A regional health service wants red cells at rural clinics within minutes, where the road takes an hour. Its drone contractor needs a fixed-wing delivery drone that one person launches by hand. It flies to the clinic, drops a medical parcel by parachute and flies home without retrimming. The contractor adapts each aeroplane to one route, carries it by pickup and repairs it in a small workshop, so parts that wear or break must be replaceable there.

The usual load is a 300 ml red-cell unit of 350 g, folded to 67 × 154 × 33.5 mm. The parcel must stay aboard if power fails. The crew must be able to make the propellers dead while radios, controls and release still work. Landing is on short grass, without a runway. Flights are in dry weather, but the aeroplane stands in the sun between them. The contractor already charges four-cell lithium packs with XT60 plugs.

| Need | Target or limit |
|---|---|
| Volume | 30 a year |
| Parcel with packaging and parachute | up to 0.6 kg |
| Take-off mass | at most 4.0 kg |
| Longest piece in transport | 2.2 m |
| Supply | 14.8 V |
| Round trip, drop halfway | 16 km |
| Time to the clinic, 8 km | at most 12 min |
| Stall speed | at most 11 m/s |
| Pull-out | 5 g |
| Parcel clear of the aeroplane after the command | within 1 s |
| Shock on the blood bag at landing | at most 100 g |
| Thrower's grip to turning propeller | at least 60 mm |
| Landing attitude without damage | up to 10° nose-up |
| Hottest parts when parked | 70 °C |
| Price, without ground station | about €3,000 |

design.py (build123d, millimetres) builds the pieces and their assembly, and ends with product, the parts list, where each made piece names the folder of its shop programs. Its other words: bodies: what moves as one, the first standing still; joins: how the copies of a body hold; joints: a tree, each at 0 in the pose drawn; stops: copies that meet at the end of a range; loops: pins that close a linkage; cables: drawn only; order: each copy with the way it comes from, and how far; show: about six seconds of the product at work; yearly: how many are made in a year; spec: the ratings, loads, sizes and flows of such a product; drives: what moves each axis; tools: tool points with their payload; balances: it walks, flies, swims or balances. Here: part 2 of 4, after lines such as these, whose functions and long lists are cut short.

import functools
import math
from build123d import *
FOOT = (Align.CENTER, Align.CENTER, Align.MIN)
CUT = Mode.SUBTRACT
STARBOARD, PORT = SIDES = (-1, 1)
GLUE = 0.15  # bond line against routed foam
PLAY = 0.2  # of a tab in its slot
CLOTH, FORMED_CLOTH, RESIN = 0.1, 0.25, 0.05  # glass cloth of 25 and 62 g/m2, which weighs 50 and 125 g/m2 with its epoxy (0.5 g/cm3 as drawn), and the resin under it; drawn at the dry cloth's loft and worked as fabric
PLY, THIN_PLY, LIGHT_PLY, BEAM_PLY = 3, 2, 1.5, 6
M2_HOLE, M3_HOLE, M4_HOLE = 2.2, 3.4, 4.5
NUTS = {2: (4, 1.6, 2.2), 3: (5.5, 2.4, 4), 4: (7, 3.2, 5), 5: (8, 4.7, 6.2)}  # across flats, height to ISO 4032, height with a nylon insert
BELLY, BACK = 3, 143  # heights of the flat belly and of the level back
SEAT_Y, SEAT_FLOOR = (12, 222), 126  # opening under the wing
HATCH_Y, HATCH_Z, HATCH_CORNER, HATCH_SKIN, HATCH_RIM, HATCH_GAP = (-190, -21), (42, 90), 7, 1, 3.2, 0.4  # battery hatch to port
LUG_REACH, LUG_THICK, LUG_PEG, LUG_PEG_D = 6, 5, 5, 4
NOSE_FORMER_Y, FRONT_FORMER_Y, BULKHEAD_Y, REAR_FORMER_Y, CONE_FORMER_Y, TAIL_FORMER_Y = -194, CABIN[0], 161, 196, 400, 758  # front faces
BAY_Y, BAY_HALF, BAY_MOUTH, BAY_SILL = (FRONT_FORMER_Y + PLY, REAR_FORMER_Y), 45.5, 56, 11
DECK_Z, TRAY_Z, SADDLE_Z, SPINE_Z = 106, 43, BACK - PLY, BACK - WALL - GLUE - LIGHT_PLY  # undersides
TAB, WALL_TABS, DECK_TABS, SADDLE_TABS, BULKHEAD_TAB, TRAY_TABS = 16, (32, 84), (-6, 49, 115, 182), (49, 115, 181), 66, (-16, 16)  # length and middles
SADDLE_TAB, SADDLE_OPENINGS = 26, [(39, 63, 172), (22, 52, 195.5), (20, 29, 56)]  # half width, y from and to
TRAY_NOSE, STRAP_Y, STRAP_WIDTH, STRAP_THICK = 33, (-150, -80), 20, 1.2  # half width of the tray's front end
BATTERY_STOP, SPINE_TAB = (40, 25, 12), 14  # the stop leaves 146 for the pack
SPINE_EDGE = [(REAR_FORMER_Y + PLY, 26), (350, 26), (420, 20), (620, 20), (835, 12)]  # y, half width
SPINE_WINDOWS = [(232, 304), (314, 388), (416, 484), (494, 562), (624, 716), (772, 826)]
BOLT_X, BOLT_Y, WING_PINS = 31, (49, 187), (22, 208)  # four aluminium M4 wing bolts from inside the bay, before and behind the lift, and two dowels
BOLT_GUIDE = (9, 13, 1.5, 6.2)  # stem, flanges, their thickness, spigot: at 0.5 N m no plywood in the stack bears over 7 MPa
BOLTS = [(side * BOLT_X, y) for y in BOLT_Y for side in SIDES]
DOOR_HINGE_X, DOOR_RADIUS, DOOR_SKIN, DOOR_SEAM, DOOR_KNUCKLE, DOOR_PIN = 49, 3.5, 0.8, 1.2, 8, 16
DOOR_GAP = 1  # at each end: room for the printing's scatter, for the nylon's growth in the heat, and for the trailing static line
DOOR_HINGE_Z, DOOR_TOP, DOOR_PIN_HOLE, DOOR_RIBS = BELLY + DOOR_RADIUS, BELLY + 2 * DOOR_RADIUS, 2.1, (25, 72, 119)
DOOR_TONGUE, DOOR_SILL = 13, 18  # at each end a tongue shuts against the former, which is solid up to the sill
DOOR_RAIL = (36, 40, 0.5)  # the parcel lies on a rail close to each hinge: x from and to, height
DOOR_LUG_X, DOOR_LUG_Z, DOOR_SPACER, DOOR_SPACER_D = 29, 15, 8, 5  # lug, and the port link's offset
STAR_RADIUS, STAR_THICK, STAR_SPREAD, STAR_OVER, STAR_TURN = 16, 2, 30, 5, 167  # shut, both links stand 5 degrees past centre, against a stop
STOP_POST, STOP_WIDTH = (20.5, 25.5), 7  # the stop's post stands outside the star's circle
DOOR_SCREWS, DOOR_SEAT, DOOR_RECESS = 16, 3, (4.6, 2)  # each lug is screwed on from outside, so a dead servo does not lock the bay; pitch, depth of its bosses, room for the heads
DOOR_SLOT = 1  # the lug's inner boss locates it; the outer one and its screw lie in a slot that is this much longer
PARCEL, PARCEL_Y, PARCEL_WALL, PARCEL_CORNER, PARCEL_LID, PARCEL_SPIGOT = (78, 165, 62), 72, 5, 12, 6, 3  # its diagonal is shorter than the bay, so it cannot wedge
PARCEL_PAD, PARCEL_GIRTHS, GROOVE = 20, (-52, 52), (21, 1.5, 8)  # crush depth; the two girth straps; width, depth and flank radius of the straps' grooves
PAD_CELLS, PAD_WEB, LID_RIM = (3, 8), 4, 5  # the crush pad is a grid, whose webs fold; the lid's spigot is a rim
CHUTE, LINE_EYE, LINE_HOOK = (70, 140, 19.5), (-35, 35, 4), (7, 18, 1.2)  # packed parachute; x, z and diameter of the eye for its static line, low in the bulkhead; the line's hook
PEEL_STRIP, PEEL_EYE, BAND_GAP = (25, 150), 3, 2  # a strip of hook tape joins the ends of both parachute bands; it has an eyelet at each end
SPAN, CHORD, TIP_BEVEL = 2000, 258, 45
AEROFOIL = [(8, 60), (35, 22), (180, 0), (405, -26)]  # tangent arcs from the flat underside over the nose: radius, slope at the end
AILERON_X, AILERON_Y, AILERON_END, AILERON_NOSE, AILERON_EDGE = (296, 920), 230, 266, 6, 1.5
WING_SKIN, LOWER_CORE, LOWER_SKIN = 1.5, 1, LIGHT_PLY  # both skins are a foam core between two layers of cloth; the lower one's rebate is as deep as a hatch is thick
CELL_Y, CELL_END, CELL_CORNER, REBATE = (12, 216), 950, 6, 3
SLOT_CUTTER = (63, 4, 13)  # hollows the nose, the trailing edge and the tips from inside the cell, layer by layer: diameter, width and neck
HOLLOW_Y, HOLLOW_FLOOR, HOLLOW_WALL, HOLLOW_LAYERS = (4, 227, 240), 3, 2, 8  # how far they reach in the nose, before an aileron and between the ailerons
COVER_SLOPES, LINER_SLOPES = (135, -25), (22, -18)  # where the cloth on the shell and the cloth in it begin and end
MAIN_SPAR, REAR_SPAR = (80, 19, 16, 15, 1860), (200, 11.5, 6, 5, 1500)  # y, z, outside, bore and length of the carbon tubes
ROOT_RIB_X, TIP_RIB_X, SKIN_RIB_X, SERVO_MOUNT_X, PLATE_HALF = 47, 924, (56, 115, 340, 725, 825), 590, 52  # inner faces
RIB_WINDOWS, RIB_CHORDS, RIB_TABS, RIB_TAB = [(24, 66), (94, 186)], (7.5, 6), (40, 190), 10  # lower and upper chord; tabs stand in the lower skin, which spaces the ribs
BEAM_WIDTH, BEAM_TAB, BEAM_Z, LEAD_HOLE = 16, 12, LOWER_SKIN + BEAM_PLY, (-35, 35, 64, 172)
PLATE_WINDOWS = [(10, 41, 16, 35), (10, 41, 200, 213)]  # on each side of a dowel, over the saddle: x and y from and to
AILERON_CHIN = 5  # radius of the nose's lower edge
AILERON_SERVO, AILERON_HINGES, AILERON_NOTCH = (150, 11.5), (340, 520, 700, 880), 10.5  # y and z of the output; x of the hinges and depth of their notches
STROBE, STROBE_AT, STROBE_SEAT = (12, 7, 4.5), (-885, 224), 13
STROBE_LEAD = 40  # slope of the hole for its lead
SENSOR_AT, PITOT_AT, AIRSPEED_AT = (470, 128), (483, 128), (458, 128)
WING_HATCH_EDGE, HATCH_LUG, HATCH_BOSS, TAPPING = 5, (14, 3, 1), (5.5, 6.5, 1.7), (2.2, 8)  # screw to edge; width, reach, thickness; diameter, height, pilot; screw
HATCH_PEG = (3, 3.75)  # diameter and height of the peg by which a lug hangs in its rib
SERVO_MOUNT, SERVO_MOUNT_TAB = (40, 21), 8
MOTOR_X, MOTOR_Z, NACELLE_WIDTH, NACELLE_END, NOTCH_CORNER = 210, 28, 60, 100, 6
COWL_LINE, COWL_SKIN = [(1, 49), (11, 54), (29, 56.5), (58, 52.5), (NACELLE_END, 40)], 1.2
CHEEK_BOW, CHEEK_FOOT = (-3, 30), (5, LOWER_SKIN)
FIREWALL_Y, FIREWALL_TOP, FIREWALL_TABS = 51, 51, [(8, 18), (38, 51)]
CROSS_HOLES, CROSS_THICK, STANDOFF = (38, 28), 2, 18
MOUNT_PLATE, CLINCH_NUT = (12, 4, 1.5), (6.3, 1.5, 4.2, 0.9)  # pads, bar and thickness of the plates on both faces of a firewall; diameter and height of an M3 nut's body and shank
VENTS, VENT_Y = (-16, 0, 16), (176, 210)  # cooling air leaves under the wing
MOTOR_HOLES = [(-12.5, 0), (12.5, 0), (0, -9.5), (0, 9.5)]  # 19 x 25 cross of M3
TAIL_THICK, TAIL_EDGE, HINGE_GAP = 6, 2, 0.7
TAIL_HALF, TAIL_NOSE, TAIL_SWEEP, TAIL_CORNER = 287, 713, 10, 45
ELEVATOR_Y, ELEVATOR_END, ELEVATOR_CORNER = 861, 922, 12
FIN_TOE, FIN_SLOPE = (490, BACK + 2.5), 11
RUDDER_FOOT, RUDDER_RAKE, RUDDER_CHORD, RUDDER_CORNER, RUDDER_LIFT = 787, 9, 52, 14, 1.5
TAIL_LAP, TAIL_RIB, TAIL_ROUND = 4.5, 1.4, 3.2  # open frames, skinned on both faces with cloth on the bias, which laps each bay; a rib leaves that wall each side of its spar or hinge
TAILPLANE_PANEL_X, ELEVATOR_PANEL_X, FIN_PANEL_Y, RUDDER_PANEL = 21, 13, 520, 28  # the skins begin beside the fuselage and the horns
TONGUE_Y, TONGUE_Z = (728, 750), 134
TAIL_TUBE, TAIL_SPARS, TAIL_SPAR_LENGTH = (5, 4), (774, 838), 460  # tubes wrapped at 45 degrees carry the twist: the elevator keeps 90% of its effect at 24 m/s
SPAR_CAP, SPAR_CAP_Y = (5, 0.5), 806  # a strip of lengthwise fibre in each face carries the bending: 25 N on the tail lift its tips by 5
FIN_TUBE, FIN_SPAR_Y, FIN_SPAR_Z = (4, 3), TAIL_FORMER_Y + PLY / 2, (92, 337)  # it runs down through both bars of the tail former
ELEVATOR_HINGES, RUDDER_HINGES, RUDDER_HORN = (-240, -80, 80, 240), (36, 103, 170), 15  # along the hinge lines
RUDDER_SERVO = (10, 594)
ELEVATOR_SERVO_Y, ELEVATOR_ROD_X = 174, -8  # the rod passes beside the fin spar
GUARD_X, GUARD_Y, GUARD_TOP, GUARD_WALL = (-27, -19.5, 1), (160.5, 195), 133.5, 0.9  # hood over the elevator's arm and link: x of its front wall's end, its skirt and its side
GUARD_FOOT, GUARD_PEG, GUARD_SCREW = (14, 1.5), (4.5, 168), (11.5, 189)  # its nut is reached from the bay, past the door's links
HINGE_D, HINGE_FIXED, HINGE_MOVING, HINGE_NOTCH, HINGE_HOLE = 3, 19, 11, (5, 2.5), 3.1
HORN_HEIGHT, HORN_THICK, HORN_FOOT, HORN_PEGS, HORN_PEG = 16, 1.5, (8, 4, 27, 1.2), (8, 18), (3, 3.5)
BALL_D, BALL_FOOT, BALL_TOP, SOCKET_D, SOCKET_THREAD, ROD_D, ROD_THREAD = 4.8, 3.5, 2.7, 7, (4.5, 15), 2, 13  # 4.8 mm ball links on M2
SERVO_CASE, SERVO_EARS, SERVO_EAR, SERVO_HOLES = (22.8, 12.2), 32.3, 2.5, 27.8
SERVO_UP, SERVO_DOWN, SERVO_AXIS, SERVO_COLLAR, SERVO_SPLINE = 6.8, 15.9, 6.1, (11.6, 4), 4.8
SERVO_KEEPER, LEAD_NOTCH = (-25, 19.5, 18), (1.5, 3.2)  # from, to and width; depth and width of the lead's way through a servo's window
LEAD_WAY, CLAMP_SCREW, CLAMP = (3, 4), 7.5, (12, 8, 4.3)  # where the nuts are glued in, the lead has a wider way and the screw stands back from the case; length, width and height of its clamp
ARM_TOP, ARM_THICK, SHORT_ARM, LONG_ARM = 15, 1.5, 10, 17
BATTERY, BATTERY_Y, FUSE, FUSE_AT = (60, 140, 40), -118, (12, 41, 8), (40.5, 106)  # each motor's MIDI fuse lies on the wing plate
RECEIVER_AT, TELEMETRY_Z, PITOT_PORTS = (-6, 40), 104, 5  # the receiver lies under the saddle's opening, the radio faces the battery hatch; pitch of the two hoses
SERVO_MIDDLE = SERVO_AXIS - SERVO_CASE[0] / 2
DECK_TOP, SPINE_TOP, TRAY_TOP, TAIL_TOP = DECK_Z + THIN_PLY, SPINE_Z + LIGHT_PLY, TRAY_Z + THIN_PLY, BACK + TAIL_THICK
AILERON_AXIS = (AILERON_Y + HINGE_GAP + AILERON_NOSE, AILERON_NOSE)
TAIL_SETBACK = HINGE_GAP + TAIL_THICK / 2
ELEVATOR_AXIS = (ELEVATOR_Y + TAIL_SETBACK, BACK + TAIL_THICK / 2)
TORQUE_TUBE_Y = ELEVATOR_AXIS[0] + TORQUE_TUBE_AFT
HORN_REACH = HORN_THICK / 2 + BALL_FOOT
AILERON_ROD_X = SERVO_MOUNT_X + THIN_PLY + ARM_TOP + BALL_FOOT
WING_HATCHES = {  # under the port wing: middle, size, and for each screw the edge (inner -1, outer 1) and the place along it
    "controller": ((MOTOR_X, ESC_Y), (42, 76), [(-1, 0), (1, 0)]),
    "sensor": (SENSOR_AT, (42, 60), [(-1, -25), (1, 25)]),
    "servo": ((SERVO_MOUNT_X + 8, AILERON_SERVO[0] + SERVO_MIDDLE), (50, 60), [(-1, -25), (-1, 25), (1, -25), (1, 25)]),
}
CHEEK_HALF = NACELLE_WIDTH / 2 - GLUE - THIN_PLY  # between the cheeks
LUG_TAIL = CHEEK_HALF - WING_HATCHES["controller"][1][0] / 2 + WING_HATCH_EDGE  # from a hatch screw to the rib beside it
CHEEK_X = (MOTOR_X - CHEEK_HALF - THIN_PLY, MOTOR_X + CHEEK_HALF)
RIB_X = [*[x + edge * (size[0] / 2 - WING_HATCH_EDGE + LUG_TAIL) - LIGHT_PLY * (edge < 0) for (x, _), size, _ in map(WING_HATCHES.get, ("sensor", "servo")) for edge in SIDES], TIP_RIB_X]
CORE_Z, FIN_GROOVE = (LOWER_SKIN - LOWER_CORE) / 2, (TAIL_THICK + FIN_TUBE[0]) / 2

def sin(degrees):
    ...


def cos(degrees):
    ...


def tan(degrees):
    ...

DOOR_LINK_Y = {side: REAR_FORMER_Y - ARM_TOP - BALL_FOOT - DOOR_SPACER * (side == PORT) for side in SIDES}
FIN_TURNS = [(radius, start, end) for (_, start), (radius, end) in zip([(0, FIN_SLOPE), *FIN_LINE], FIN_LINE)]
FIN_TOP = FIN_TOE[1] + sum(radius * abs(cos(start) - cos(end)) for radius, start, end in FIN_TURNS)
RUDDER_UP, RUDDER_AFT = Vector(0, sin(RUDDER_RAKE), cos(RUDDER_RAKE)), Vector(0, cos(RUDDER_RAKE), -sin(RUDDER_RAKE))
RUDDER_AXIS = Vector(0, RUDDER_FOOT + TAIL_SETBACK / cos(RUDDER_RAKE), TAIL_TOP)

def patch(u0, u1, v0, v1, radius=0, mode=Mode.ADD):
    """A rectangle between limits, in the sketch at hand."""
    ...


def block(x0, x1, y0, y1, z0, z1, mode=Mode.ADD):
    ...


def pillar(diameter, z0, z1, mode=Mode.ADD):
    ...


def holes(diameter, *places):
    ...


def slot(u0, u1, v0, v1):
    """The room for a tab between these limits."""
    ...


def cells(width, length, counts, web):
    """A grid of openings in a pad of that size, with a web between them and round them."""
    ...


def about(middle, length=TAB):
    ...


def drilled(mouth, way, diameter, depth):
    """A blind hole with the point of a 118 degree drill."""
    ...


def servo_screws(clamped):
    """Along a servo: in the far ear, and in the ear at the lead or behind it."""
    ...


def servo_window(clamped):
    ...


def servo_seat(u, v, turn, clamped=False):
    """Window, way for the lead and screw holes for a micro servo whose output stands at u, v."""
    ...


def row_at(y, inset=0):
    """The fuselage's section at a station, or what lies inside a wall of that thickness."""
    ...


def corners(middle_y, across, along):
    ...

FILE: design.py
def make_battery_tray():  # its edges follow the skin; the port one is the hatch's lower ledge
    front = NOSE_FORMER_Y + PLY
    edge = [(row_at(y)[1] - HATCH_RIM, y) for y in range(HATCH_Y[0] + 10, FRONT_FORMER_Y + 1, 10)]
    with BuildPart() as tray:
        with BuildSketch():
            with BuildLine():
                Spline(*edge)
                Polyline(edge[-1], (0, FRONT_FORMER_Y), (0, front), (TRAY_NOSE, front), edge[0])
            make_face()
            mirror(about=Plane.YZ)
            for x in TRAY_TABS:
                patch(*about(x), NOSE_FORMER_Y, BAY_Y[0])
            for y in STRAP_Y:
                for side in SIDES:
                    patch(side * (BATTERY[0] / 2 - 0.5), side * (BATTERY[0] / 2 + 2.5), *about(y, STRAP_WIDTH + 2), 1, CUT)
            for y in (front + 19, sum(STRAP_Y) / 2, FRONT_FORMER_Y - BATTERY_STOP[1] - 14):
                patch(-22, 22, *about(y, 22), 6, CUT)
        extrude(amount=THIN_PLY)
    return tray.part


def make_saddle():
    half = BAY_HALF + LIGHT_PLY
    with BuildPart() as saddle:
        with BuildSketch():
            patch(-half, half, *SEAT_Y)
            for reach, front, back in SADDLE_OPENINGS:  # a straight driver reaches every screw on the deck
                patch(-reach, reach, front, back, 4, CUT)
            holes(BOLT_GUIDE[3] + PLAY, *BOLTS)
            holes(4.3, *[(0, y) for y in WING_PINS])
            for side in SIDES:
                for y in SADDLE_TABS:
                    slot(side * BAY_HALF, side * half, *about(y, SADDLE_TAB))
        extrude(amount=PLY)
    return saddle.part


def spine_half(y):
    a, b = next((a, b) for a, b in zip(SPINE_EDGE, SPINE_EDGE[1:]) if b[0] >= y)
    return a[1] + (b[1] - a[1]) * (y - a[0]) / (b[0] - a[0])


def make_spine():
    with BuildPart() as spine:
        with BuildSketch():
            Polygon(*[(half, y) for y, half in SPINE_EDGE], *[(-half, y) for y, half in SPINE_EDGE[::-1]], align=None)
            patch(*about(0), REAR_FORMER_Y, SPINE_EDGE[0][0])
            for front, back in SPINE_WINDOWS:
                patch(5 - spine_half(back), spine_half(back) - 5, front, back, 5, CUT)
            for y in (CONE_FORMER_Y, TAIL_FORMER_Y):
                slot(*about(0, SPINE_TAB), y, y + PLY)
            holes(FIN_TUBE[0] + PLAY, (0, FIN_SPAR_Y))
            slot(*about(0, TAIL_THICK), *TONGUE_Y)
            servo_seat(*RUDDER_SERVO, 90, clamped=True)
        extrude(amount=LIGHT_PLY)
    return spine.part


def make_servo_keeper():  # holds a servo's nuts where no spanner reaches
    with BuildPart() as keeper:
        with BuildSketch():
            patch(*SERVO_KEEPER[:2], *about(0, SERVO_KEEPER[2]), 3)
            servo_window(True)
            for x, _ in servo_screws(True):
                slot(*about(x, NUTS[2][0] + 1), *about(0, NUTS[2][0]))
        extrude(amount=THIN_PLY)
    return keeper.part


def make_servo_clamp():  # its toe holds the ear at the lead's end, with a peg in the ear's hole, and its heel stands on the plate
    (length, width, top), ear = CLAMP, SERVO_MIDDLE + SERVO_EARS / 2 + PLAY
    toe, heel, lift = SERVO_AXIS + PLAY, SERVO_AXIS + length, 0.3
    with BuildPart() as clamp:
        with BuildSketch(Plane.XZ):
            Polygon((toe, SERVO_EAR), (ear, SERVO_EAR), (ear, lift), (heel - 1.5, lift), (heel - 1.5, 0), (heel, 0), (heel, top), (toe, top), align=None)
        extrude(amount=width / 2, both=True)
        with Locations(servo_screws(False)[1]):
            pillar(M2_HOLE - PLAY, SERVO_EAR - 2, SERVO_EAR)
        with Locations(servo_screws(True)[1]):
            pillar(M2_HOLE + PLAY, 0, top, CUT)
    return clamp.part


def make_elevator_guard():  # keeps the wing's leads off the elevator's arm and link; it lifts out through the saddle
    (end, skirt, side), (front, back), wall = GUARD_X, GUARD_Y, GUARD_WALL
    with BuildPart() as guard:
        block(skirt, side, front, back, DECK_TOP, GUARD_TOP)
        fillet(guard.edges().filter_by(Axis.Y).group_by(Axis.Z)[-1], wall)
        block(skirt + wall, side - wall, front + wall, back, DECK_TOP, GUARD_TOP - wall, CUT)
        block(skirt, skirt + wall, front + wall, back, DECK_TOP, DECK_TOP + SERVO_UP + 0.7, CUT)
        block(skirt, skirt + wall, ELEVATOR_SERVO_Y - 6.5, ELEVATOR_SERVO_Y + 10, DECK_TOP, DECK_TOP + ARM_TOP + 1.5, CUT)  # the servo's collar and hub
        block(end, skirt, front, front + wall, DECK_TOP, GUARD_TOP - wall)
        with BuildSketch(Plane.XY.offset(DECK_TOP)):
            patch(side, side + GUARD_FOOT[0], front, back)
            holes(M2_HOLE + PLAY, GUARD_SCREW)
        extrude(amount=GUARD_FOOT[1])
        with Locations(GUARD_PEG):
            pillar(LUG_PEG_D, DECK_Z, DECK_TOP)
        chamfer(guard.edges().group_by(Axis.Z)[0], 0.4)
    return guard.part


# ---- Bay doors and parcel

def door(side):
    """The port door: a closed box, stiff in twist, which turns on a pin at each end."""
    front, back, edge, lug_y = BAY_Y[0] + DOOR_GAP, BAY_Y[1] - DOOR_GAP, DOOR_SEAM / 2, DOOR_LINK_Y[side] - HORN_REACH
    ribs, (inner, outer) = [front + DOOR_SKIN / 2, *DOOR_RIBS, lug_y, back - DOOR_SKIN / 2], about(DOOR_LUG_X, DOOR_SCREWS)
    with BuildPart() as leaf:
        with BuildSketch(Plane.XZ.offset(-back)):
            patch(edge, DOOR_HINGE_X, BELLY, DOOR_TOP)
            with Locations((DOOR_HINGE_X, DOOR_HINGE_Z)):
                Circle(DOOR_RADIUS)
        extrude(amount=back - front)
        block(edge, DOOR_TONGUE, front - PLY, back + PLY, BELLY, DOOR_TOP)
        with BuildSketch(Plane.XY.offset(BELLY + DOOR_SKIN)):
            for a, b in zip(ribs, ribs[1:]):
                patch(edge + DOOR_SKIN, DOOR_HINGE_X - DOOR_RADIUS, a + DOOR_SKIN / 2, b - DOOR_SKIN / 2, 2)
        extrude(amount=2 * (DOOR_RADIUS - DOOR_SKIN), mode=CUT)
        with BuildSketch(Plane.XY.offset(DOOR_TOP)):  # the powder leaves each cell by two holes
            for a, b in zip(ribs, ribs[1:]):
                with Locations(*[(x, (a + b) / 2) for x in about(DOOR_RAIL[0] / 2 + 1, 17)]):
                    Circle(min(b - a - 6, 14) / 2)
        extrude(amount=-DOOR_RADIUS, mode=CUT)
        block(*DOOR_RAIL[:2], *about(PARCEL_Y, PARCEL[1] - 2 * PARCEL_CORNER), DOOR_TOP, DOOR_TOP + DOOR_RAIL[2])
        for end, way in ((front, 1), (back, -1)):  # each pin is laid into a notch and pushed home; its end stays free for pliers
            block(DOOR_HINGE_X - 2, DOOR_HINGE_X + 4, end + way * DOOR_KNUCKLE, end + way * (DOOR_KNUCKLE + DOOR_PIN + 2), 0, DOOR_TOP + 1, CUT)
            with Locations(Plane((DOOR_HINGE_X, end, DOOR_HINGE_Z), z_dir=(0, way, 0))):
                pillar(ROD_D + 0.3, 0, DOOR_KNUCKLE, CUT)
        for size, low, high, mode in (
            (HATCH_BOSS[0] + 2.5, BELLY, DOOR_TOP, Mode.ADD),
            (HATCH_BOSS[0] + 0.3, DOOR_TOP - DOOR_SEAT, DOOR_TOP, CUT),
            (DOOR_RECESS[0], BELLY, BELLY + DOOR_RECESS[1], CUT),
            (TAPPING[0] + 0.3, BELLY, DOOR_TOP, CUT),
        ):
            with BuildSketch(Plane.XY.offset(low)):
                with Locations((inner, lug_y)):
                    Circle(size / 2)
                with Locations((outer, lug_y)):
                    SlotCenterToCenter(DOOR_SLOT, size)
            extrude(amount=high - low, mode=mode)
    return leaf.part


def make_port_door():
    return door(PORT)


def make_starboard_door():
    port = door(STARBOARD)
    with BuildPart() as leaf:
        add(port)
        mirror(about=Plane.YZ, mode=Mode.REPLACE)
    return leaf.part


def make_door_lug():  # about its eye; its two bosses stand in the door
    foot, half, (boss, height, pilot) = DOOR_TOP - DOOR_LUG_Z, DOOR_SCREWS / 2, HATCH_BOSS
    with BuildPart() as lug:
        with BuildSketch(Plane.XZ):
            Polygon((-half, foot), (half, foot), (half, foot + 3), (2, 2.8), (-2, 2.8), (-half, foot + 3), align=None)
            Circle(3.5)
            holes(M2_HOLE, (0, 0))
        extrude(amount=HORN_THICK / 2, both=True)
        with Locations(*[(x, 0, foot - DOOR_SEAT) for x in about(0, DOOR_SCREWS)]):
            pillar(boss, 0, height)
            chamfer(lug.edges().group_by(Axis.Z)[0], 0.4)
            pillar(pilot, 0, height + 2, CUT)
    return lug.part


def make_door_stop():  # x runs out from the servo's axis, z forward from the rear former; the port link's spacer meets its hook
    face, star = DOOR_SPACER_D / 2, ARM_TOP + 0.7
    with BuildPart() as stop:
        block(*STOP_POST, face, face + STOP_WIDTH, -PLY, star + 4)
        chamfer(stop.edges().group_by(Axis.Z)[0], 0.4)
        block(STOP_POST[0] - 1, STOP_POST[1] + 3, face - 3, face + STOP_WIDTH + 3, 0, 1.5)
        block(STAR_RADIUS - 2.5, STOP_POST[0], face, face + STOP_WIDTH, star, star + 4)
    return stop.part


def parcel_outline(inset):
    with BuildSketch() as outline:
        RectangleRounded(PARCEL[0] - 2 * inset, PARCEL[1] - 2 * inset, PARCEL_CORNER - inset)
    return outline.sketch


def grooved_outline():
    """The straps lie sunk in the sides and ends, so that they pass the guides."""
    outside, (width, depth, radius) = parcel_outline(0), GROOVE
    with BuildSketch() as outline:
        add(outside)
        for side in SIDES:
            with Locations(*[(side * (PARCEL[0] / 2 - depth + radius), y) for y in PARCEL_GIRTHS]):
                SlotCenterToCenter(width, 2 * radius, rotation=90, mode=CUT)
            with Locations((0, side * (PARCEL[1] / 2 - depth + radius))):
                SlotCenterToCenter(width, 2 * radius, mode=CUT)
    return outline.sketch


def strap_grooves():
    """In the box's bottom and the lid's top: x and y from and to, and depth. The long strap passes under the girths."""
    return [(*about(0, 2 * PARCEL[0]), *about(y, GROOVE[0]), STRAP_THICK) for y in PARCEL_GIRTHS] + [(*about(0, GROOVE[0]), *about(0, 1.2 * PARCEL[1]), 2 * STRAP_THICK)]


def make_parcel_box():
    outside, inside = grooved_outline(), parcel_outline(PARCEL_WALL)
    with BuildPart() as box:
        extrude(outside, PARCEL[2])
        extrude(Pos(0, 0, PARCEL_WALL) * inside, PARCEL[2], mode=CUT)
        for *limits, depth in strap_grooves():
            block(*limits, 0, depth, CUT)
    return box.part


def lid_pocket():
    with BuildSketch() as pocket:
        RectangleRounded(*[size - 2 * (PARCEL_WALL + LID_RIM) for size in PARCEL[:2]], PARCEL_CORNER - PARCEL_WALL)
    return pocket.sketch


def make_parcel_lid():  # its spigot hangs below z = 0
    outside, spigot, pocket = grooved_outline(), parcel_outline(PARCEL_WALL + GLUE), lid_pocket()
    with BuildPart() as lid:
        extrude(outside, PARCEL_LID)
        extrude(spigot, -PARCEL_SPIGOT)
        extrude(pocket, -PARCEL_SPIGOT, mode=CUT)
        for *limits, depth in strap_grooves():
            block(*limits, PARCEL_LID - depth, PARCEL_LID, CUT)
    return lid.part


def make_crush_pad():  # polyethylene foam, which stops the bag from 5 m/s at about 80 g, with 60 kPa in the webs
    outline = parcel_outline(PARCEL_WALL + GLUE)
    with BuildPart() as pad:
        with BuildSketch():
            add(outline)
            cells(*[size - 2 * PARCEL_WALL - PAD_WEB / 2 for size in PARCEL[:2]], PAD_CELLS, PAD_WEB)
        extrude(amount=PARCEL_PAD)
    return pad.part


def make_blood_bag():  # 300 ml of red cells with 25 ml of film and ports, its edges folded under
    with BuildPart() as bag:
        Box(PARCEL[0] - 2 * PARCEL_WALL - 1, PARCEL[1] - 2 * PARCEL_WALL - 1, PARCEL[2] - PARCEL_WALL - PARCEL_PAD - PARCEL_SPIGOT - 0.5, align=FOOT)
        fillet(bag.edges(), 10)
    return bag.part


def make_line_hook():  # hangs from z = 0
    width, length, wire = LINE_HOOK
    with BuildSketch(Plane.YZ) as oval:
        SlotOverall(length, width, rotation=90, align=(Align.MAX, Align.CENTER))
    path = oval.sketch.wire()
    with BuildPart() as hook:
        with BuildSketch(Plane(path @ 0, z_dir=path % 0)):
            Circle(wire / 2)
        sweep(path=path)
    return hook.part


def make_parachute():  # packed
    with BuildPart() as pack:
        Box(*CHUTE, align=FOOT)
        fillet(pack.edges(), 8)
    return pack.part


def make_parachute_band():  # loop tape, whose ends meet on top of the pack
    loop = make_strap(CHUTE[0], 0, CHUTE[2])
    with BuildPart() as band:
        add(loop)
        block(*about(0, BAND_GAP), *about(0, STRAP_WIDTH), CHUTE[2], CHUTE[2] + STRAP_THICK, CUT)
    return band.part


def peel_eyes():
    return [(0, y) for y in about(0, CHUTE[1])]


def make_peel_strip():  # the static line peels it off from the rear, which opens both bands; its front end then draws out the canopy
    with BuildPart() as strip:
        with BuildSketch():
            RectangleRounded(*PEEL_STRIP, 5)
            holes(PEEL_EYE, *peel_eyes())
        extrude(amount=STRAP_THICK)
    return strip.part


# ---- Wing

def aerofoil_arcs(inset=0):
    """Centre, radius and the slopes at both ends of each arc of the upper surface."""
    (y, z), slope, arcs = (AEROFOIL[0][0], 0), 180, []
    for radius, end in AEROFOIL:
        centre = (y + radius * sin(slope), z - radius * cos(slope))
        arcs.append((centre, radius - inset, slope, end))
        (y, z), slope = on_arc(centre, radius, end), end
    return arcs


def on_arc(centre, radius, slope):
    return (centre[0] - radius * sin(slope), centre[1] + radius * cos(slope))


def wing_height(y, inset=0):
    centre, radius = next(arc[:2] for arc in aerofoil_arcs(inset) if y <= on_arc(*arc[:2], arc[3])[0])
    return centre[1] + math.sqrt(radius**2 - (y - centre[0]) ** 2)


def aerofoil(front, back, floor=0, inset=0):
    """The wing's section between two stations, or what lies inside a skin of that thickness."""
    arcs = aerofoil_arcs(inset)
    first, last = on_arc(*arcs[0][:3]), on_arc(*arcs[-1][:2], arcs[-1][3])
    with BuildSketch() as section:
        with BuildLine():
            for centre, radius, start, end in arcs:
                ThreePointArc(*[on_arc(centre, radius, slope) for slope in (start, (start + end) / 2, end)])
            Polyline(last, (last[0], -20), (first[0], -20), first)
        make_face()
        patch(front, back, floor, 60, mode=Mode.INTERSECT)
    return section.sketch


def tip_heel():
    """Where the tip's bevel leaves the underside."""
    return SPAN / 2 - wing_height(aerofoil_arcs()[-1][0][0]) / tan(TIP_BEVEL)


def tip_plane(side):
    return Plane((side * tip_heel(), 0, 0), z_dir=(-side * sin(TIP_BEVEL), 0, cos(TIP_BEVEL)))


def wing_cell():
    """The room inside the wing, with the corners that a ball mill leaves"""
    section = aerofoil(*CELL_Y, -1, WING_SKIN)
    with BuildPart() as cell:
        extrude(Plane.YZ * section, CELL_END, both=True)
        floor = cell.faces().sort_by(Axis.Z)[0].edges()
        fillet([e for e in cell.edges() if e not in floor and (abs(e.center().X) > 1 or not CELL_Y[0] + 1 < e.center().Y < CELL_Y[1] - 1)], CELL_CORNER)
    return cell.part


def wing_hollows():
    """Each layer's floor and the lines of the slot cutter's middle in it. The foam stays solid beside the nacelles and round the hinges"""
    (size, width, neck), (nose, before_aileron, between_ailerons), layers = SLOT_CUTTER, HOLLOW_Y, []
    radius, (inner, outer) = size / 2, about(MOTOR_X, NACELLE_WIDTH)
    for k in range(HOLLOW_LAYERS):
        floor = HOLLOW_FLOOR + k * width
        chord = [y for y in range(nose, between_ailerons + 1) if wing_height(y, HOLLOW_WALL) >= floor + width]
        front, back, middle = chord[0] + radius, min(chord[-1], before_aileron) - radius, chord[-1] - radius
        tip = min(round(tip_heel()) + k * width - radius, CELL_END - neck / 2 - 1)
        lines = [((side * tip, front), (side * tip, back)) for side in SIDES]
        if chord[0] < CELL_Y[0] - HOLLOW_WALL:
            lines += [((a, front), (b, front)) for a, b in ((-tip, -outer - radius), (radius - inner, inner - radius), (outer + radius, tip))]
        if chord[-1] > CELL_Y[1] + HOLLOW_WALL:
            lines += [((radius - AILERON_X[0], middle), (AILERON_X[0] - radius, middle))]
            lines += [((side * (a + radius), back), (side * (b - radius), back)) for side in SIDES for a, b in zip(AILERON_HINGES, AILERON_HINGES[1:])]
        layers.append((floor, lines))
    return layers


def rebate_limits(inset=0):
    return CELL_END + REBATE - inset, CELL_Y[0] - REBATE + inset, CELL_Y[1] + REBATE - inset, CELL_CORNER + REBATE - inset


def strobe_lead(run):
    """A point on the way of the strobe's lead, from its seat into the cell."""
    return Vector(STROBE_AT[0], STROBE_AT[1] - 1.5 - run * cos(STROBE_LEAD), STROBE_SEAT - run * sin(STROBE_LEAD))


def wing_holes():
    """Mouth, direction, diameter and depth of the hinges' holes and of the strobe's lead."""
    depth = HINGE_FIXED - HINGE_GAP - AILERON_NOSE + 0.5
    hinges = [((side * x, AILERON_Y, AILERON_NOSE), (0, -1, 0), HINGE_HOLE, depth) for side in SIDES for x in AILERON_HINGES]
    return hinges + [(tuple(strobe_lead(-3)), tuple(strobe_lead(1) - strobe_lead(0)), 3.5, 14)]


def wing_rebate():  # for the lower skins
    end, front, back, corner = rebate_limits()
    with BuildSketch() as rebate:
        patch(-end, end, front, back, corner)
    return rebate.sketch


def wing_notches():
    """For the nacelles and the ailerons."""
    with BuildSketch() as notches:
        for side in SIDES:
            patch(*about(side * MOTOR_X, NACELLE_WIDTH), -20, NACELLE_END, NOTCH_CORNER)
            patch(side * AILERON_X[0], side * AILERON_X[1], AILERON_Y, CHORD + 10, 1.5)
    return notches.sketch

def strobe_seat(corner=1.6):
    with BuildSketch() as seat:
        patch(*about(STROBE_AT[0], STROBE[0] + 2 * GLUE), *about(STROBE_AT[1], STROBE[1] + 2 * GLUE), corner)
    return seat.sketch


def make_wing_shell():
    section, cell, bores = aerofoil(-1, CHORD), wing_cell(), [drilled(*hole) for hole in wing_holes()]
    rebate, notches, seat = wing_rebate(), wing_notches(), strobe_seat()
    with BuildPart() as wing:
        extrude(Plane.YZ * section, SPAN / 2 + 1, both=True)
        for side in SIDES:
            split(bisect_by=tip_plane(side))
        add(cell, mode=CUT)
        for floor, lines in wing_hollows():
            with BuildSketch(Plane.XY.offset(floor)):
                for start, end in lines:
                    SlotCenterPoint((Vector(start) + Vector(end)) / 2, end, SLOT_CUTTER[0])
            extrude(amount=SLOT_CUTTER[1], mode=CUT)
        extrude(rebate, LOWER_SKIN, mode=CUT)
        extrude(notches, 60, mode=CUT)
        extrude(Pos(0, 0, STROBE_SEAT) * seat, 10, mode=CUT)
        add(bores, mode=CUT)
    return wing.part


def cloth_arcs(inset, first, last):
    """The arcs of the upper surface between two slopes."""
    return [(centre, radius, min(start, first), max(end, last)) for centre, radius, start, end in aerofoil_arcs(inset) if end < first and start > last]


def wing_cloth(inset, slopes, half):
    """A layer of cloth along the span, whose upper face lies that far under the upper surface."""
    faces, notches = [[[on_arc(centre, radius, slope) for slope in (start, (start + end) / 2, end)] for centre, radius, start, end in cloth_arcs(depth, *slopes)] for depth in (inset, inset + CLOTH)], wing_notches()
    with BuildPart() as cloth:
        with BuildSketch(Plane.YZ):
            with BuildLine():
                for points in faces[0] + faces[1]:
                    ThreePointArc(*points)
                for end in (0, -1):
                    Line(*[arcs[end][end] for arcs in faces])
            make_face()
        extrude(amount=half, both=True)
        extrude(notches, 60, mode=CUT)
    return cloth.part


def make_wing_cover():  # from under the nose to the trailing edge
    cloth, seat = wing_cloth(-GLUE - CLOTH, COVER_SLOPES, SPAN / 2 + 1), strobe_seat(0)
    with BuildPart() as cover:
        add(cloth)
        for side in SIDES:
            split(bisect_by=tip_plane(side))
        extrude(seat, 60, mode=CUT)
    return cover.part


def make_wing_liner():  # on the cell's roof
    return wing_cloth(WING_SKIN + RESIN, LINER_SLOPES, CELL_END - CELL_CORNER)


def hatch_patch(name, gap=0, mode=Mode.ADD):
    (x, y), (width, length), _ = WING_HATCHES[name]
    patch(*about(x, width + 2 * gap), *about(y, length + 2 * gap), 3 + gap, mode)


def hatch_screws(name, side=PORT):
    """The places of a hatch's screws; the y of each points to the rib beside it."""
    (x, y), (width, _), screws = WING_HATCHES[name]
    return [Pos(side * (x + edge * (width / 2 - WING_HATCH_EDGE)), y + shift) * Rot(0, 0, -90 * side * edge) for edge, shift in screws]


def wing_hatch(name):  # the port one; turned over, it is the starboard one
    with BuildPart() as hatch:
        with BuildSketch():
            hatch_patch(name)
            holes(TAPPING[0] + PLAY, *hatch_screws(name))
            if name == "sensor":
                with Locations(PITOT_AT):
                    SlotCenterToCenter(PITOT_PORTS, 5.2, rotation=90, mode=CUT)
            if name == "servo":
                patch(AILERON_ROD_X - 7, AILERON_ROD_X + 6, *about(AILERON_SERVO[0], 28), 3, CUT)
                for y in mount_tabs():
                    slot(SERVO_MOUNT_X, SERVO_MOUNT_X + THIN_PLY, *about(y, SERVO_MOUNT_TAB))
        extrude(amount=LOWER_SKIN)
    return hatch.part


def make_controller_hatch():
    return wing_hatch("controller")


def make_sensor_hatch():
    return wing_hatch("sensor")


def make_servo_hatch():
    return wing_hatch("servo")


def make_hatch_lug():  # pegged and glued to a rib or cheek, just above the lower skin
    (width, reach, thick), (boss, height, pilot) = HATCH_LUG, HATCH_BOSS
    with BuildPart() as lug:
        block(*about(0, width), -reach, LUG_TAIL, 0, thick)
        block(*about(0, width), LUG_TAIL - thick, LUG_TAIL, 0, RIB_CHORDS[0] - 0.5)
        block(*about(0, thick), 0, LUG_TAIL, 0, height)
        with Locations(Plane((0, LUG_TAIL, HATCH_PEG[1]), z_dir=(0, 1, 0))):
            pillar(HATCH_PEG[0], 0, THIN_PLY)
        chamfer(lug.edges().group_by(Axis.Y)[-1], 0.4)
        pillar(boss, 0, height)
        pillar(pilot, 0, height, CUT)
    return lug.part


def mount_tabs():
    return about(AILERON_SERVO[0] + SERVO_MIDDLE, SERVO_HOLES)


def make_servo_mount():  # stands on its hatch
    with BuildPart() as mount:
        with BuildSketch() as outline:
            patch(*about(AILERON_SERVO[0] + SERVO_MIDDLE, SERVO_MOUNT[0]), LOWER_SKIN, SERVO_MOUNT[1])
            fillet(outline.vertices().group_by(Axis.Y)[-1], 5)
            for y in mount_tabs():
                patch(*about(y, SERVO_MOUNT_TAB), 0, LOWER_SKIN)
            servo_seat(*AILERON_SERVO, 0)
        extrude(amount=THIN_PLY)
    return mount.part


def lower_layer(thickness):  # the port one; turned over, it is the starboard one
    end, front, back, corner = rebate_limits(GLUE)
    with BuildPart() as skin:
        with BuildSketch():
            patch(0, end, front, back, corner)
            patch(0, PLATE_HALF + GLUE, 0, CHORD, mode=CUT)
            for x in VENTS:
                patch(*about(MOTOR_X + x, 8), *VENT_Y, 3, CUT)
            for name in WING_HATCHES:
                hatch_patch(name, HATCH_GAP, CUT)
            for places, rib in ((RIB_X, LIGHT_PLY), (CHEEK_X, THIN_PLY), (SKIN_RIB_X, PLY)):
                for x in places:
                    for y in RIB_TABS:
                        slot(x, x + rib, *about(y, RIB_TAB))
        extrude(amount=thickness)
    return skin.part


def make_lower_skin():
    return lower_layer(LOWER_CORE)


def make_skin_facing():
    return lower_layer(CLOTH)


def make_wing_plate():
    _, front, back, _ = rebate_limits(GLUE)
    with BuildPart() as plate:
        with BuildSketch():
            patch(-PLATE_HALF, PLATE_HALF, front, back)
            patch(*LEAD_HOLE, 8, CUT)
            for side in SIDES:
                for inner, outer, *span in PLATE_WINDOWS:
                    patch(side * inner, side * outer, *span, 5, CUT)
            holes(M4_HOLE, *BOLTS)
            holes(4.1, *[(0, y) for y in WING_PINS])
        extrude(amount=LOWER_SKIN)
    return plate.part


def make_wing_beam():  # carries the wing bolts' pull into closed slots of the root ribs
    with BuildPart() as beam:
        with BuildSketch():
            Rectangle(2 * ROOT_RIB_X, BEAM_WIDTH)
            Rectangle(2 * (ROOT_RIB_X + THIN_PLY), BEAM_TAB)
            holes(M4_HOLE, *[(side * BOLT_X, 0) for side in SIDES])
            SlotOverall(40, 8, mode=CUT)
        extrude(amount=BEAM_PLY)
    return beam.part


def make_beam_packer():  # takes a wing bolt's squeeze between the wing plate and the beam
    with BuildPart() as packer:
        with BuildSketch():
            RectangleRounded(BEAM_WIDTH, BEAM_WIDTH, 2)
            holes(M4_HOLE, (0, 0))
        extrude(amount=BEAM_PLY)
    return packer.part


def make_nut_keeper():  # keeps the wing bolts' nuts from turning
    with BuildPart() as keeper:
        with BuildSketch():
            RectangleRounded(2 * ROOT_RIB_X - PLAY, BEAM_WIDTH, 1)
            with Locations(*[(side * BOLT_X, 0) for side in SIDES]):
                RegularPolygon((NUTS[4][0] + PLAY) / 2, 6, major_radius=False, mode=CUT)
            SlotOverall(40, 8, mode=CUT)
        extrude(amount=PLY)
    return keeper.part


def rib_outline():
    section = aerofoil(CELL_Y[0] + GLUE, CELL_Y[1] - GLUE, LOWER_SKIN, WING_SKIN + CLOTH + GLUE)
    with BuildSketch() as outline:
        add(section)
        ends = outline.vertices().group_by(Axis.X)
        fillet([ends[k].sort_by(Axis.Y)[-1] for k in (0, -1)], CELL_CORNER - GLUE)
    return outline.sketch


def spar_holes():
    for y, z, outside, *_ in (MAIN_SPAR, REAR_SPAR):
        holes(outside + 0.1, (y, z))


def rib_window(front, back):
    section = aerofoil(front, back, LOWER_SKIN + RIB_CHORDS[0], WING_SKIN + RIB_CHORDS[1])
    with BuildSketch() as window:
        add(section)
        ends = window.vertices().group_by(Axis.X)
        fillet(ends[0] + ends[-1], 3)
    return window.sketch


def rib_tabs():
    for y in RIB_TABS:
        patch(*about(y, RIB_TAB), 0, LOWER_SKIN)


def lug_holes(*hatches):
    for (_, y), _, screws in map(WING_HATCHES.get, hatches):
        holes(HATCH_PEG[0] + PLAY, *[(y + shift, LOWER_SKIN + HATCH_PEG[1]) for shift in sorted({shift for _, shift in screws})])


def wing_rib(thickness, *hatches):
    outline, windows = rib_outline(), [rib_window(*span) for span in RIB_WINDOWS]
    with BuildPart() as rib:
        with BuildSketch():
            add(outline)
            rib_tabs()
            spar_holes()
            add(windows, mode=CUT)
            lug_holes(*hatches)
        extrude(amount=thickness)
    return rib.part


def make_rib():  # beside the hatches, and at the tip
    return wing_rib(LIGHT_PLY, "sensor", "servo")


def make_skin_rib():  # of foam; no panel of the skins spans more than 100
    return wing_rib(PLY)


def make_root_rib():
    outline, window = rib_outline(), rib_window(RIB_WINDOWS[1][0], LEAD_HOLE[3])
    with BuildPart() as rib:
        with BuildSketch():
            add(outline)
            spar_holes()
            add(window, mode=CUT)
            for y in BOLT_Y:
                slot(*about(y, BEAM_TAB), BEAM_Z, BEAM_Z + BEAM_PLY)
        extrude(amount=THIN_PLY)
    return rib.part


def cowl_band(upper, lower, front=COWL_LINE[0][0], back=NACELLE_END):
    """What lies between two depths under the cowl's line."""
    with BuildSketch() as band:
        with BuildLine():
            top, bottom = (Spline(*[(y, z - depth) for y, z in COWL_LINE]) for depth in (upper, lower))
            Line(top @ 0, bottom @ 0)
            Line(top @ 1, bottom @ 1)
        make_face()
        if back < NACELLE_END:
            patch(front, back, 0, 60, mode=Mode.INTERSECT)
    return band.sketch


def make_cheek():  # a rib that rises through the wing as the nacelle's side
    outline, lip, step = rib_outline(), (COWL_LINE[0][0], COWL_LINE[0][1] - COWL_SKIN), NACELLE_END - NOTCH_CORNER - 1
    window = rib_window(*RIB_WINDOWS[1])
    with BuildPart() as cheek:
        with BuildSketch():
            with BuildLine():
                top = Spline(*[(y, z - COWL_SKIN) for y, z in COWL_LINE])
                Polyline(top @ 1, (NACELLE_END, LOWER_SKIN), CHEEK_FOOT)
                ThreePointArc(CHEEK_FOOT, CHEEK_BOW, lip)
            make_face()
            patch(step, CHORD, 0, 60, mode=CUT)
            add(outline)
            spar_holes()
            rib_tabs()
            add(window, mode=CUT)
            lug_holes("controller")
            slot(FIREWALL_Y, FIREWALL_Y + PLY, *FIREWALL_TABS[0])
            slot(FIREWALL_Y, FIREWALL_Y + PLY, FIREWALL_TABS[1][0], 60)
        extrude(amount=THIN_PLY)
    return cheek.part


def make_firewall():
    half = CHEEK_HALF
    with BuildPart() as firewall:
        with BuildSketch():
            patch(-half, half, LOWER_SKIN, FIREWALL_TOP)
            for tab in FIREWALL_TABS:
                patch(-half - THIN_PLY, half + THIN_PLY, *tab)
            holes(M3_HOLE, *corners(MOTOR_Z, *CROSS_HOLES))
            patch(-10, 10, 5, MOTOR_Z + 12, 4, CUT)  # motor leads and cooling air
        extrude(amount=PLY)
    return firewall.part


def make_cowl():
    skin, rib = cowl_band(0, COWL_SKIN), cowl_band(COWL_SKIN / 2, COWL_SKIN + 2.5, 6, FIREWALL_Y - 4)
    with BuildPart() as cowl:
        extrude(Plane.YZ * skin, NACELLE_WIDTH / 2, both=True)
        for side in SIDES:  # two ribs locate it between the cheeks
            extrude(Plane.YZ.offset(side * (CHEEK_HALF - 0.8)) * rib, 0.6, both=True)
        with BuildSketch():
            patch(*about(0, NACELLE_WIDTH - 2 * GLUE), -20, NACELLE_END - GLUE, NOTCH_CORNER)
        extrude(amount=60, mode=Mode.INTERSECT)
    return cowl.part


def make_cross_mount():
    with BuildPart() as cross:
        with BuildSketch():
            SlotOverall(36, 28)
            for way in SIDES:
                SlotCenterToCenter(math.hypot(*CROSS_HOLES), 8, rotation=way * math.degrees(math.atan2(*CROSS_HOLES[::-1])))
            holes(M3_HOLE, *corners(0, *CROSS_HOLES), *MOTOR_HOLES)
            holes(10, (0, 0))
        extrude(amount=CROSS_THICK)
    return cross.part


def mount_plate_holes():
    return [(0, y) for y in about(0, CROSS_HOLES[1])]


def make_mount_plate():  # spreads two screws' squeeze on the firewall, to 8 MPa at 0.5 N m; the rear one carries their nuts
    pad, bar, thick = MOUNT_PLATE
    with BuildPart() as plate:
        with BuildSketch():
            Rectangle(bar, CROSS_HOLES[1])
            with Locations(*mount_plate_holes()):
                Circle(pad / 2)
            holes(CLINCH_NUT[2], *mount_plate_holes())
        extrude(amount=thick)
    return plate.part


def aileron_length():
    return AILERON_X[1] - AILERON_X[0] - 2


def aileron_slope():
    """Of the upper face, which touches the round nose and runs to the trailing edge."""
    run, drop = AILERON_END - AILERON_AXIS[0], AILERON_NOSE - AILERON_EDGE
    return math.degrees(math.atan2(drop, run) + math.asin(AILERON_NOSE / math.hypot(run, drop)))


def moving_hole(on_axis, aft):
    """The hole for a hinge's moving shank, from the floor of its notch."""
    return tuple(Vector(on_axis) + Vector(aft) * HINGE_NOTCH[1]), tuple(aft), HINGE_HOLE, HINGE_MOVING - HINGE_NOTCH[1] + 0.3


def aileron_holes(side):
    return [moving_hole((side * x, *AILERON_AXIS), (0, 1, 0)) for x in AILERON_HINGES]


def aileron_notches(side):  # from below
    with BuildSketch() as notches:
        for x in AILERON_HINGES:
            patch(*about(side * x, HINGE_NOTCH[0]), AILERON_Y - 3, AILERON_AXIS[0] + HINGE_NOTCH[1], 1.5)
    return notches.sketch


def aileron_pegs(side):
    return [(side * (AILERON_ROD_X - HORN_REACH), AILERON_AXIS[0] + y) for y in HORN_PEGS]


def aileron(side):
    (y, z), slope, notches, bores = AILERON_AXIS, aileron_slope(), aileron_notches(side), [drilled(*hole) for hole in aileron_holes(side)]
    with BuildPart() as wedge:
        with BuildSketch(Plane.YZ.offset(side * sum(AILERON_X) / 2)) as section:
            with BuildLine():
                nose = RadiusArc((y - AILERON_NOSE, z), on_arc((y, z), AILERON_NOSE, -slope), AILERON_NOSE)
                Polyline(nose @ 1, (AILERON_END, AILERON_EDGE), (AILERON_END, 0), (y - AILERON_NOSE, 0), nose @ 0)
            make_face()
            fillet(section.vertices().group_by(Axis.Y)[0].sort_by(Axis.X)[0], AILERON_CHIN)
        extrude(amount=aileron_length() / 2, both=True)
        extrude(notches, AILERON_NOTCH, mode=CUT)
        with BuildSketch():
            with Locations(*aileron_pegs(side)):
                Circle(HORN_PEG[0] / 2 + 0.1)
        extrude(amount=HORN_PEG[1] + 0.5, mode=CUT)
        add(bores, mode=CUT)
    return wedge.part


def make_port_aileron():
    return aileron(PORT)


def make_starboard_aileron():
    return aileron(STARBOARD)


# ---- Tail

def rounded_plate(outline):
    """A tail surface on z = 0, with its edges rounded from both faces."""
    with BuildPart() as plate:
        extrude(outline, TAIL_THICK, dir=(0, 0, 1))
        fillet([edge for face in plate.faces().filter_by(Axis.Z) for edge in face.edges()], TAIL_EDGE)
    return plate.part


def blunted(sketch):
    """With the corners that a mill leaves in a pocket; slivers that it cannot enter stay solid."""
    return Sketch([offset(offset(face, -TAIL_ROUND), TAIL_ROUND).face() for face in sketch.faces() if face.area / face.outer_wire().length > TAIL_ROUND])


def tail_panel(outline, *limits):
    """Where a skin lies: inside the rounded edge, and between these corners."""
    inner = offset(outline, -TAIL_EDGE)
    with BuildSketch() as panel:
        add(inner)
        Polygon(*limits, align=None, mode=Mode.INTERSECT)
    return panel.sketch


def tail_bays(panel, ribs):
    """The bays under a skin, between ribs along these lines."""
    inner = offset(panel, -TAIL_LAP)
    with BuildSketch() as bays:
        add(inner)
        for middle, turn, core in ribs:
            with Locations(middle):
                Rectangle(4 * TAIL_HALF, core + 2 * TAIL_RIB, rotation=turn, mode=CUT)
    return blunted(bays.sketch)


def tail_skin(panel):
    with BuildPart() as skin:
        extrude(panel, CLOTH, dir=(0, 0, 1))
    return skin.part


def tube_grooves(*stations):  # for a tube or a spar cap
    with BuildSketch() as grooves:
        with Locations(*[(0, y) for y in stations]):
            SlotCenterToCenter(TAIL_SPAR_LENGTH, TAIL_TUBE[0] + 0.1)
    return grooves.sketch


def both_sides(sketch):
    return sketch + mirror(sketch, Plane.YZ)


def hinge_ribs():
    inner, outer = ELEVATOR_HINGES[-2:]
    return [((x, ELEVATOR_Y), 90, HINGE_D) for x in (inner, (inner + outer) / 2, outer)]


def tailplane_outline():
    """It runs on past the hinge line, where the tailplane is cut square."""
    corner = TAIL_NOSE + TAIL_HALF * tan(TAIL_SWEEP)
    with BuildSketch() as outline:
        Polygon((0, TAIL_NOSE), (TAIL_HALF, corner), (TAIL_HALF, ELEVATOR_Y + 6), (-TAIL_HALF, ELEVATOR_Y + 6), (-TAIL_HALF, corner), align=None)
        fillet(outline.vertices().group_by(Axis.Y)[1], TAIL_CORNER)
    return outline.sketch


def tailplane_holes():
    return [((x, ELEVATOR_Y, TAIL_THICK / 2), (0, -1, 0), HINGE_HOLE, HINGE_FIXED - TAIL_SETBACK + 0.5) for x in ELEVATOR_HINGES]


def tongue_slot():
    with BuildSketch() as room:
        patch(*about(0, TAIL_THICK + 2 * GLUE), TONGUE_Y[0] - 1.5, FIN_SPAR_Y + FIN_TUBE[0] / 2 + GLUE, 1.5)
    return room.sketch


def tailplane_panel():
    return tail_panel(tailplane_outline(), (TAILPLANE_PANEL_X, TAIL_NOSE), (TAIL_HALF, TAIL_NOSE), (TAIL_HALF, ELEVATOR_Y), (TAILPLANE_PANEL_X, ELEVATOR_Y))


def tailplane_bays():
    return both_sides(tail_bays(tailplane_panel(), [*hinge_ribs(), *[((0, y), 0, TAIL_TUBE[0]) for y in (*TAIL_SPARS, SPAR_CAP_Y)]]))


def make_tailplane_skin():
    return tail_skin(tailplane_panel())


def make_spar_cap():
    with BuildPart() as cap:
        Box(TAIL_SPAR_LENGTH, *SPAR_CAP, align=FOOT)
    return cap.part


def make_tailplane():
    plate, groove, room, bores = rounded_plate(tailplane_outline()), tube_grooves(*TAIL_SPARS), tongue_slot(), [drilled(*hole) for hole in tailplane_holes()]
    bays, cap = tailplane_bays(), tube_grooves(SPAR_CAP_Y)
    with BuildPart() as tailplane:
        add(plate)
        split(bisect_by=Plane.XZ.offset(-ELEVATOR_Y))
        for pocket, depth in ((bays, TAIL_THICK), (groove, TAIL_TUBE[0]), (cap, SPAR_CAP[1]), (Pos(0, 0, TAIL_THICK - SPAR_CAP[1]) * cap, SPAR_CAP[1])):
            extrude(pocket, depth, dir=(0, 0, 1), mode=CUT)
        extrude(room, TAIL_THICK, mode=CUT)
        add(bores, mode=CUT)
    return tailplane.part


def elevator_outline():
    with BuildSketch() as outline:
        patch(-TAIL_HALF, TAIL_HALF, ELEVATOR_Y + HINGE_GAP, ELEVATOR_END)
        fillet(outline.vertices().group_by(Axis.Y)[-1], ELEVATOR_CORNER)
    return outline.sketch


def hinge_notches(places):
    """In a control surface's nose, at each place on its hinge line, whose y points aft."""
    with BuildSketch() as notches:
        with Locations(*places):
            patch(*about(0, HINGE_NOTCH[0]), -2 * TAIL_SETBACK, HINGE_NOTCH[1], 1.5)
    return notches.sketch


def elevator_notches():
    return hinge_notches([(x, ELEVATOR_AXIS[0]) for x in ELEVATOR_HINGES])


def elevator_holes():
    return [moving_hole((x, ELEVATOR_AXIS[0], TAIL_THICK / 2), (0, 1, 0)) for x in ELEVATOR_HINGES]


def elevator_pegs():
    return [(ELEVATOR_ROD_X + HORN_REACH, ELEVATOR_AXIS[0] + y) for y in HORN_PEGS]


def elevator_panel():  # behind the hinges' notches
    front = ELEVATOR_AXIS[0] + HINGE_NOTCH[1]
    return tail_panel(elevator_outline(), (ELEVATOR_PANEL_X, front), (TAIL_HALF, front), (TAIL_HALF, ELEVATOR_END), (ELEVATOR_PANEL_X, ELEVATOR_END))


def elevator_bays():
    return both_sides(tail_bays(elevator_panel(), [*hinge_ribs(), ((0, TORQUE_TUBE_Y), 0, TAIL_TUBE[0])]))


def make_elevator_skin():
    return tail_skin(elevator_panel())


def make_elevator():
    plate, notches, bores = rounded_plate(elevator_outline()), elevator_notches(), [drilled(*hole) for hole in elevator_holes()]
    bays, groove = elevator_bays(), tube_grooves(TORQUE_TUBE_Y)
    with BuildPart() as elevator:
        add(plate)
        for pocket, depth in ((bays, TAIL_THICK), (groove, TAIL_TUBE[0])):
            extrude(pocket, depth, dir=(0, 0, 1), mode=CUT)
        extrude(notches, TAIL_THICK, mode=CUT)
        with BuildSketch():
            with Locations(*elevator_pegs()):
                Circle(HORN_PEG[0] / 2 + 0.1)
        extrude(amount=HORN_PEG[1] + 0.5, mode=CUT)
        add(bores, mode=CUT)
    return elevator.part


def raked(foot, z):
    """The y at that height of a line that leans with the rudder's hinge."""
    return foot + (z - TAIL_TOP) * tan(RUDDER_RAKE)


def on_rudder(up, aft=0):
    """A point of the fin's or rudder's middle plane, as these pieces lie: y along x, z along y."""
    point = RUDDER_AXIS + RUDDER_UP * up + RUDDER_AFT * aft
    return (point.Y, point.Z, TAIL_THICK / 2)


def fin_outline():
    """It runs on past the toe, the foot and the hinge line, where the fin is cut square."""
    toe, back = (FIN_TOE[0] - 10, FIN_TOE[1] - 10 * tan(FIN_SLOPE)), raked(RUDDER_FOOT, FIN_TOP) + 8
    with BuildSketch() as outline:
        with BuildLine():
            edge = Line(toe, FIN_TOE)
            for radius, start, end in FIN_TURNS:
                edge = JernArc(edge @ 1, edge % 1, radius, end - start)
            Polyline(edge @ 1, (back, FIN_TOP), (back, TONGUE_Z - 8), (toe[0], TONGUE_Z - 8), toe)
        make_face()
    return outline.sketch


def fin_trim():
    """The fin's foot follows the fuselage's back, the tailplane and its own tongue."""
    top, step = FIN_TOP + 5, TAIL_NOSE - 1
    with BuildSketch() as trim:
        Polygon((FIN_TOE[0], BACK), (step, BACK), (step, TAIL_TOP), (TONGUE_Y[0], TAIL_TOP), (TONGUE_Y[0], TONGUE_Z), (TONGUE_Y[1], TONGUE_Z), (TONGUE_Y[1], TAIL_TOP),
                (RUDDER_FOOT, TAIL_TOP), (raked(RUDDER_FOOT, top), top), (FIN_TOE[0], top), align=None)
        fillet([v for v in trim.vertices() if abs(v.Y - TAIL_TOP) < 0.01 and v.X < RUDDER_FOOT - 1], 1.5)
    return trim.sketch


def fin_groove():
    foot, top = TAIL_TOP - 1, FIN_SPAR_Z[1]
    with BuildSketch() as groove:
        with Locations((FIN_SPAR_Y, (foot + top) / 2)):
            SlotCenterToCenter(top - foot, FIN_TUBE[0] + 0.1, rotation=90)
    return groove.sketch


def fin_holes():
    return [(on_rudder(up, -TAIL_SETBACK), (-RUDDER_AFT.Y, -RUDDER_AFT.Z, 0), HINGE_HOLE, HINGE_FIXED - TAIL_SETBACK + 0.5) for up in RUDDER_HINGES]


def fin_panel():
    step = TAIL_NOSE - 1
    return tail_panel(fin_outline(), (FIN_PANEL_Y, BACK), (step - 2, BACK), (step - 2, TAIL_TOP), (RUDDER_FOOT, TAIL_TOP), (raked(RUDDER_FOOT, FIN_TOP), FIN_TOP), (FIN_PANEL_Y, FIN_TOP))


def rudder_ribs():
    return [(on_rudder(up)[:2], -RUDDER_RAKE, HINGE_D) for up in RUDDER_HINGES]


def fin_bays():
    return tail_bays(fin_panel(), [((FIN_SPAR_Y, TAIL_TOP), 90, FIN_TUBE[0]), *rudder_ribs()])


def make_fin_skin():
    return tail_skin(fin_panel())


def make_fin():  # lies on its starboard face
    plate, trim, bores = rounded_plate(fin_outline()), fin_trim(), [drilled(*hole) for hole in fin_holes()]
    pockets = [(fin_bays(), TAIL_THICK), (fin_groove(), FIN_GROOVE)]
    with BuildPart() as fin:
        add(plate)
        extrude(trim, 2 * TAIL_THICK, both=True, mode=Mode.INTERSECT)
        for pocket, depth in pockets:
            extrude(Pos(0, 0, TAIL_THICK) * pocket, depth, dir=(0, 0, -1), mode=CUT)
        add(bores, mode=CUT)
    return fin.part


def rudder_outline():
    nose, tail, bottom, top = RUDDER_FOOT + HINGE_GAP / cos(RUDDER_RAKE), RUDDER_FOOT + RUDDER_CHORD, TAIL_TOP + RUDDER_LIFT, FIN_TOP
    with BuildSketch() as outline:
        Polygon(*[(raked(foot, z), z) for foot, z in ((nose, bottom), (tail, bottom), (tail, top), (nose, top))], align=None)
        fillet(outline.vertices().sort_by(Axis.X)[-1], RUDDER_CORNER)
    return outline.sketch


def rudder_notches():
    return hinge_notches([Location(on_rudder(up)[:2], -90 - RUDDER_RAKE) for up in RUDDER_HINGES])


def rudder_holes():
    return [moving_hole(on_rudder(up), (RUDDER_AFT.Y, RUDDER_AFT.Z, 0)) for up in RUDDER_HINGES]


def rudder_pegs():
    return [on_rudder(RUDDER_HORN, aft)[:2] for aft in HORN_PEGS]


def rudder_panel():  # above the horn, and behind the hinges' notches
    foot, front = RUDDER_PANEL, HINGE_NOTCH[1]
    return tail_panel(rudder_outline(), *[on_rudder(*corner)[:2] for corner in ((foot, front), (foot, RUDDER_CHORD), (FIN_TOP, RUDDER_CHORD), (FIN_TOP, front))])


def rudder_bays():
    return tail_bays(rudder_panel(), rudder_ribs())


def make_rudder_skin():
    return tail_skin(rudder_panel())


def make_rudder():  # lies on its starboard face
    plate, notches, bores = rounded_plate(rudder_outline()), rudder_notches(), [drilled(*hole) for hole in rudder_holes()]
    bays = rudder_bays()
    with BuildPart() as rudder:
        add(plate)
        extrude(bays, TAIL_THICK, dir=(0, 0, 1), mode=CUT)
        extrude(notches, TAIL_THICK, mode=CUT)
        with BuildSketch(Plane.XY.offset(TAIL_THICK)):
            with Locations(*rudder_pegs()):
                Circle(HORN_PEG[0] / 2 + 0.1)
        extrude(amount=-HORN_PEG[1] - 0.5, mode=CUT)
        add(bores, mode=CUT)
    return rudder.part


# ---- Hinges, horns and links

def hinge_half(length, way, fork):
    """Half of a pinned nylon hinge point: its pin along x, its shank along y."""
    with BuildPart() as half:
        with Locations(Plane((0, 0, 0), z_dir=(0, way, 0))):
            pillar(HINGE_D, 2.2, length)
        chamfer(half.edges().filter_by(GeomType.CIRCLE).sort_by(Axis.Y)[-(way > 0)], 0.6)
        with BuildSketch(Plane.YZ):
            Circle(HINGE_D / 2)
            patch(0, way * 2.3, -0.7, 0.7)
        extrude(amount=1.3 if fork else 0.5, both=True)
        if fork:
            block(-0.55, 0.55, -1.8, 2, -2, 2, CUT)
        with Locations(Plane.YZ):
            Cylinder(0.4 if fork else 0.43, 2.6, mode=Mode.ADD if fork else CUT)
    return half.part


def make_hinge_fork():
    return hinge_half(HINGE_FIXED, -1, True)


def make_hinge_eye():
    return hinge_half(HINGE_MOVING, 1, False)


def make_horn():  # on its surface at z = 0, with its eye under the hinge line
    half, front, back, thick = HORN_FOOT
    with BuildPart() as horn:
        with BuildSketch():
            patch(-half, half, front, back, 2)
        extrude(amount=-thick)
        with BuildSketch(Plane.YZ):
            Polygon((front + 1, 0), (-3, 1.5 - HORN_HEIGHT), (2, -2.5 - HORN_HEIGHT), (back - 2, 0), align=None)
            with Locations((0, -HORN_HEIGHT)):
                Circle(3.5)
            holes(M2_HOLE, (0, -HORN_HEIGHT))
        extrude(amount=HORN_THICK / 2, both=True)
        with Locations(*[(0, y) for y in HORN_PEGS]):
            Cylinder(HORN_PEG[0] / 2, HORN_PEG[1], align=FOOT)
        chamfer(horn.edges().group_by(Axis.Z)[-1], 0.4)
    return horn.part


def make_link_ball():
    with BuildPart() as ball:
        Sphere(BALL_D / 2)
        pillar(3.2, -BALL_FOOT, BALL_TOP)
        pillar(4.2, -BALL_FOOT, 0.6 - BALL_FOOT)
        Cylinder(1.03, 10, mode=CUT)
    return ball.part


def make_link_socket():  # its shank points along x
    with BuildPart() as socket:
        Cylinder(SOCKET_D / 2, 2.4)
        block(0, SOCKET_THREAD[0], -1.6, 1.6, -1.2, 1.2)
        with Locations(Plane.YZ):
            pillar(4, SOCKET_THREAD[0] - 0.5, SOCKET_THREAD[1])
            pillar(ROD_D, *SOCKET_THREAD, CUT)
        Sphere(BALL_D / 2 + 0.03, mode=CUT)
    return socket.part


def wire_rod(length):
    with BuildPart() as rod:
        Cylinder(ROD_D / 2, length, align=FOOT)
    return rod.part
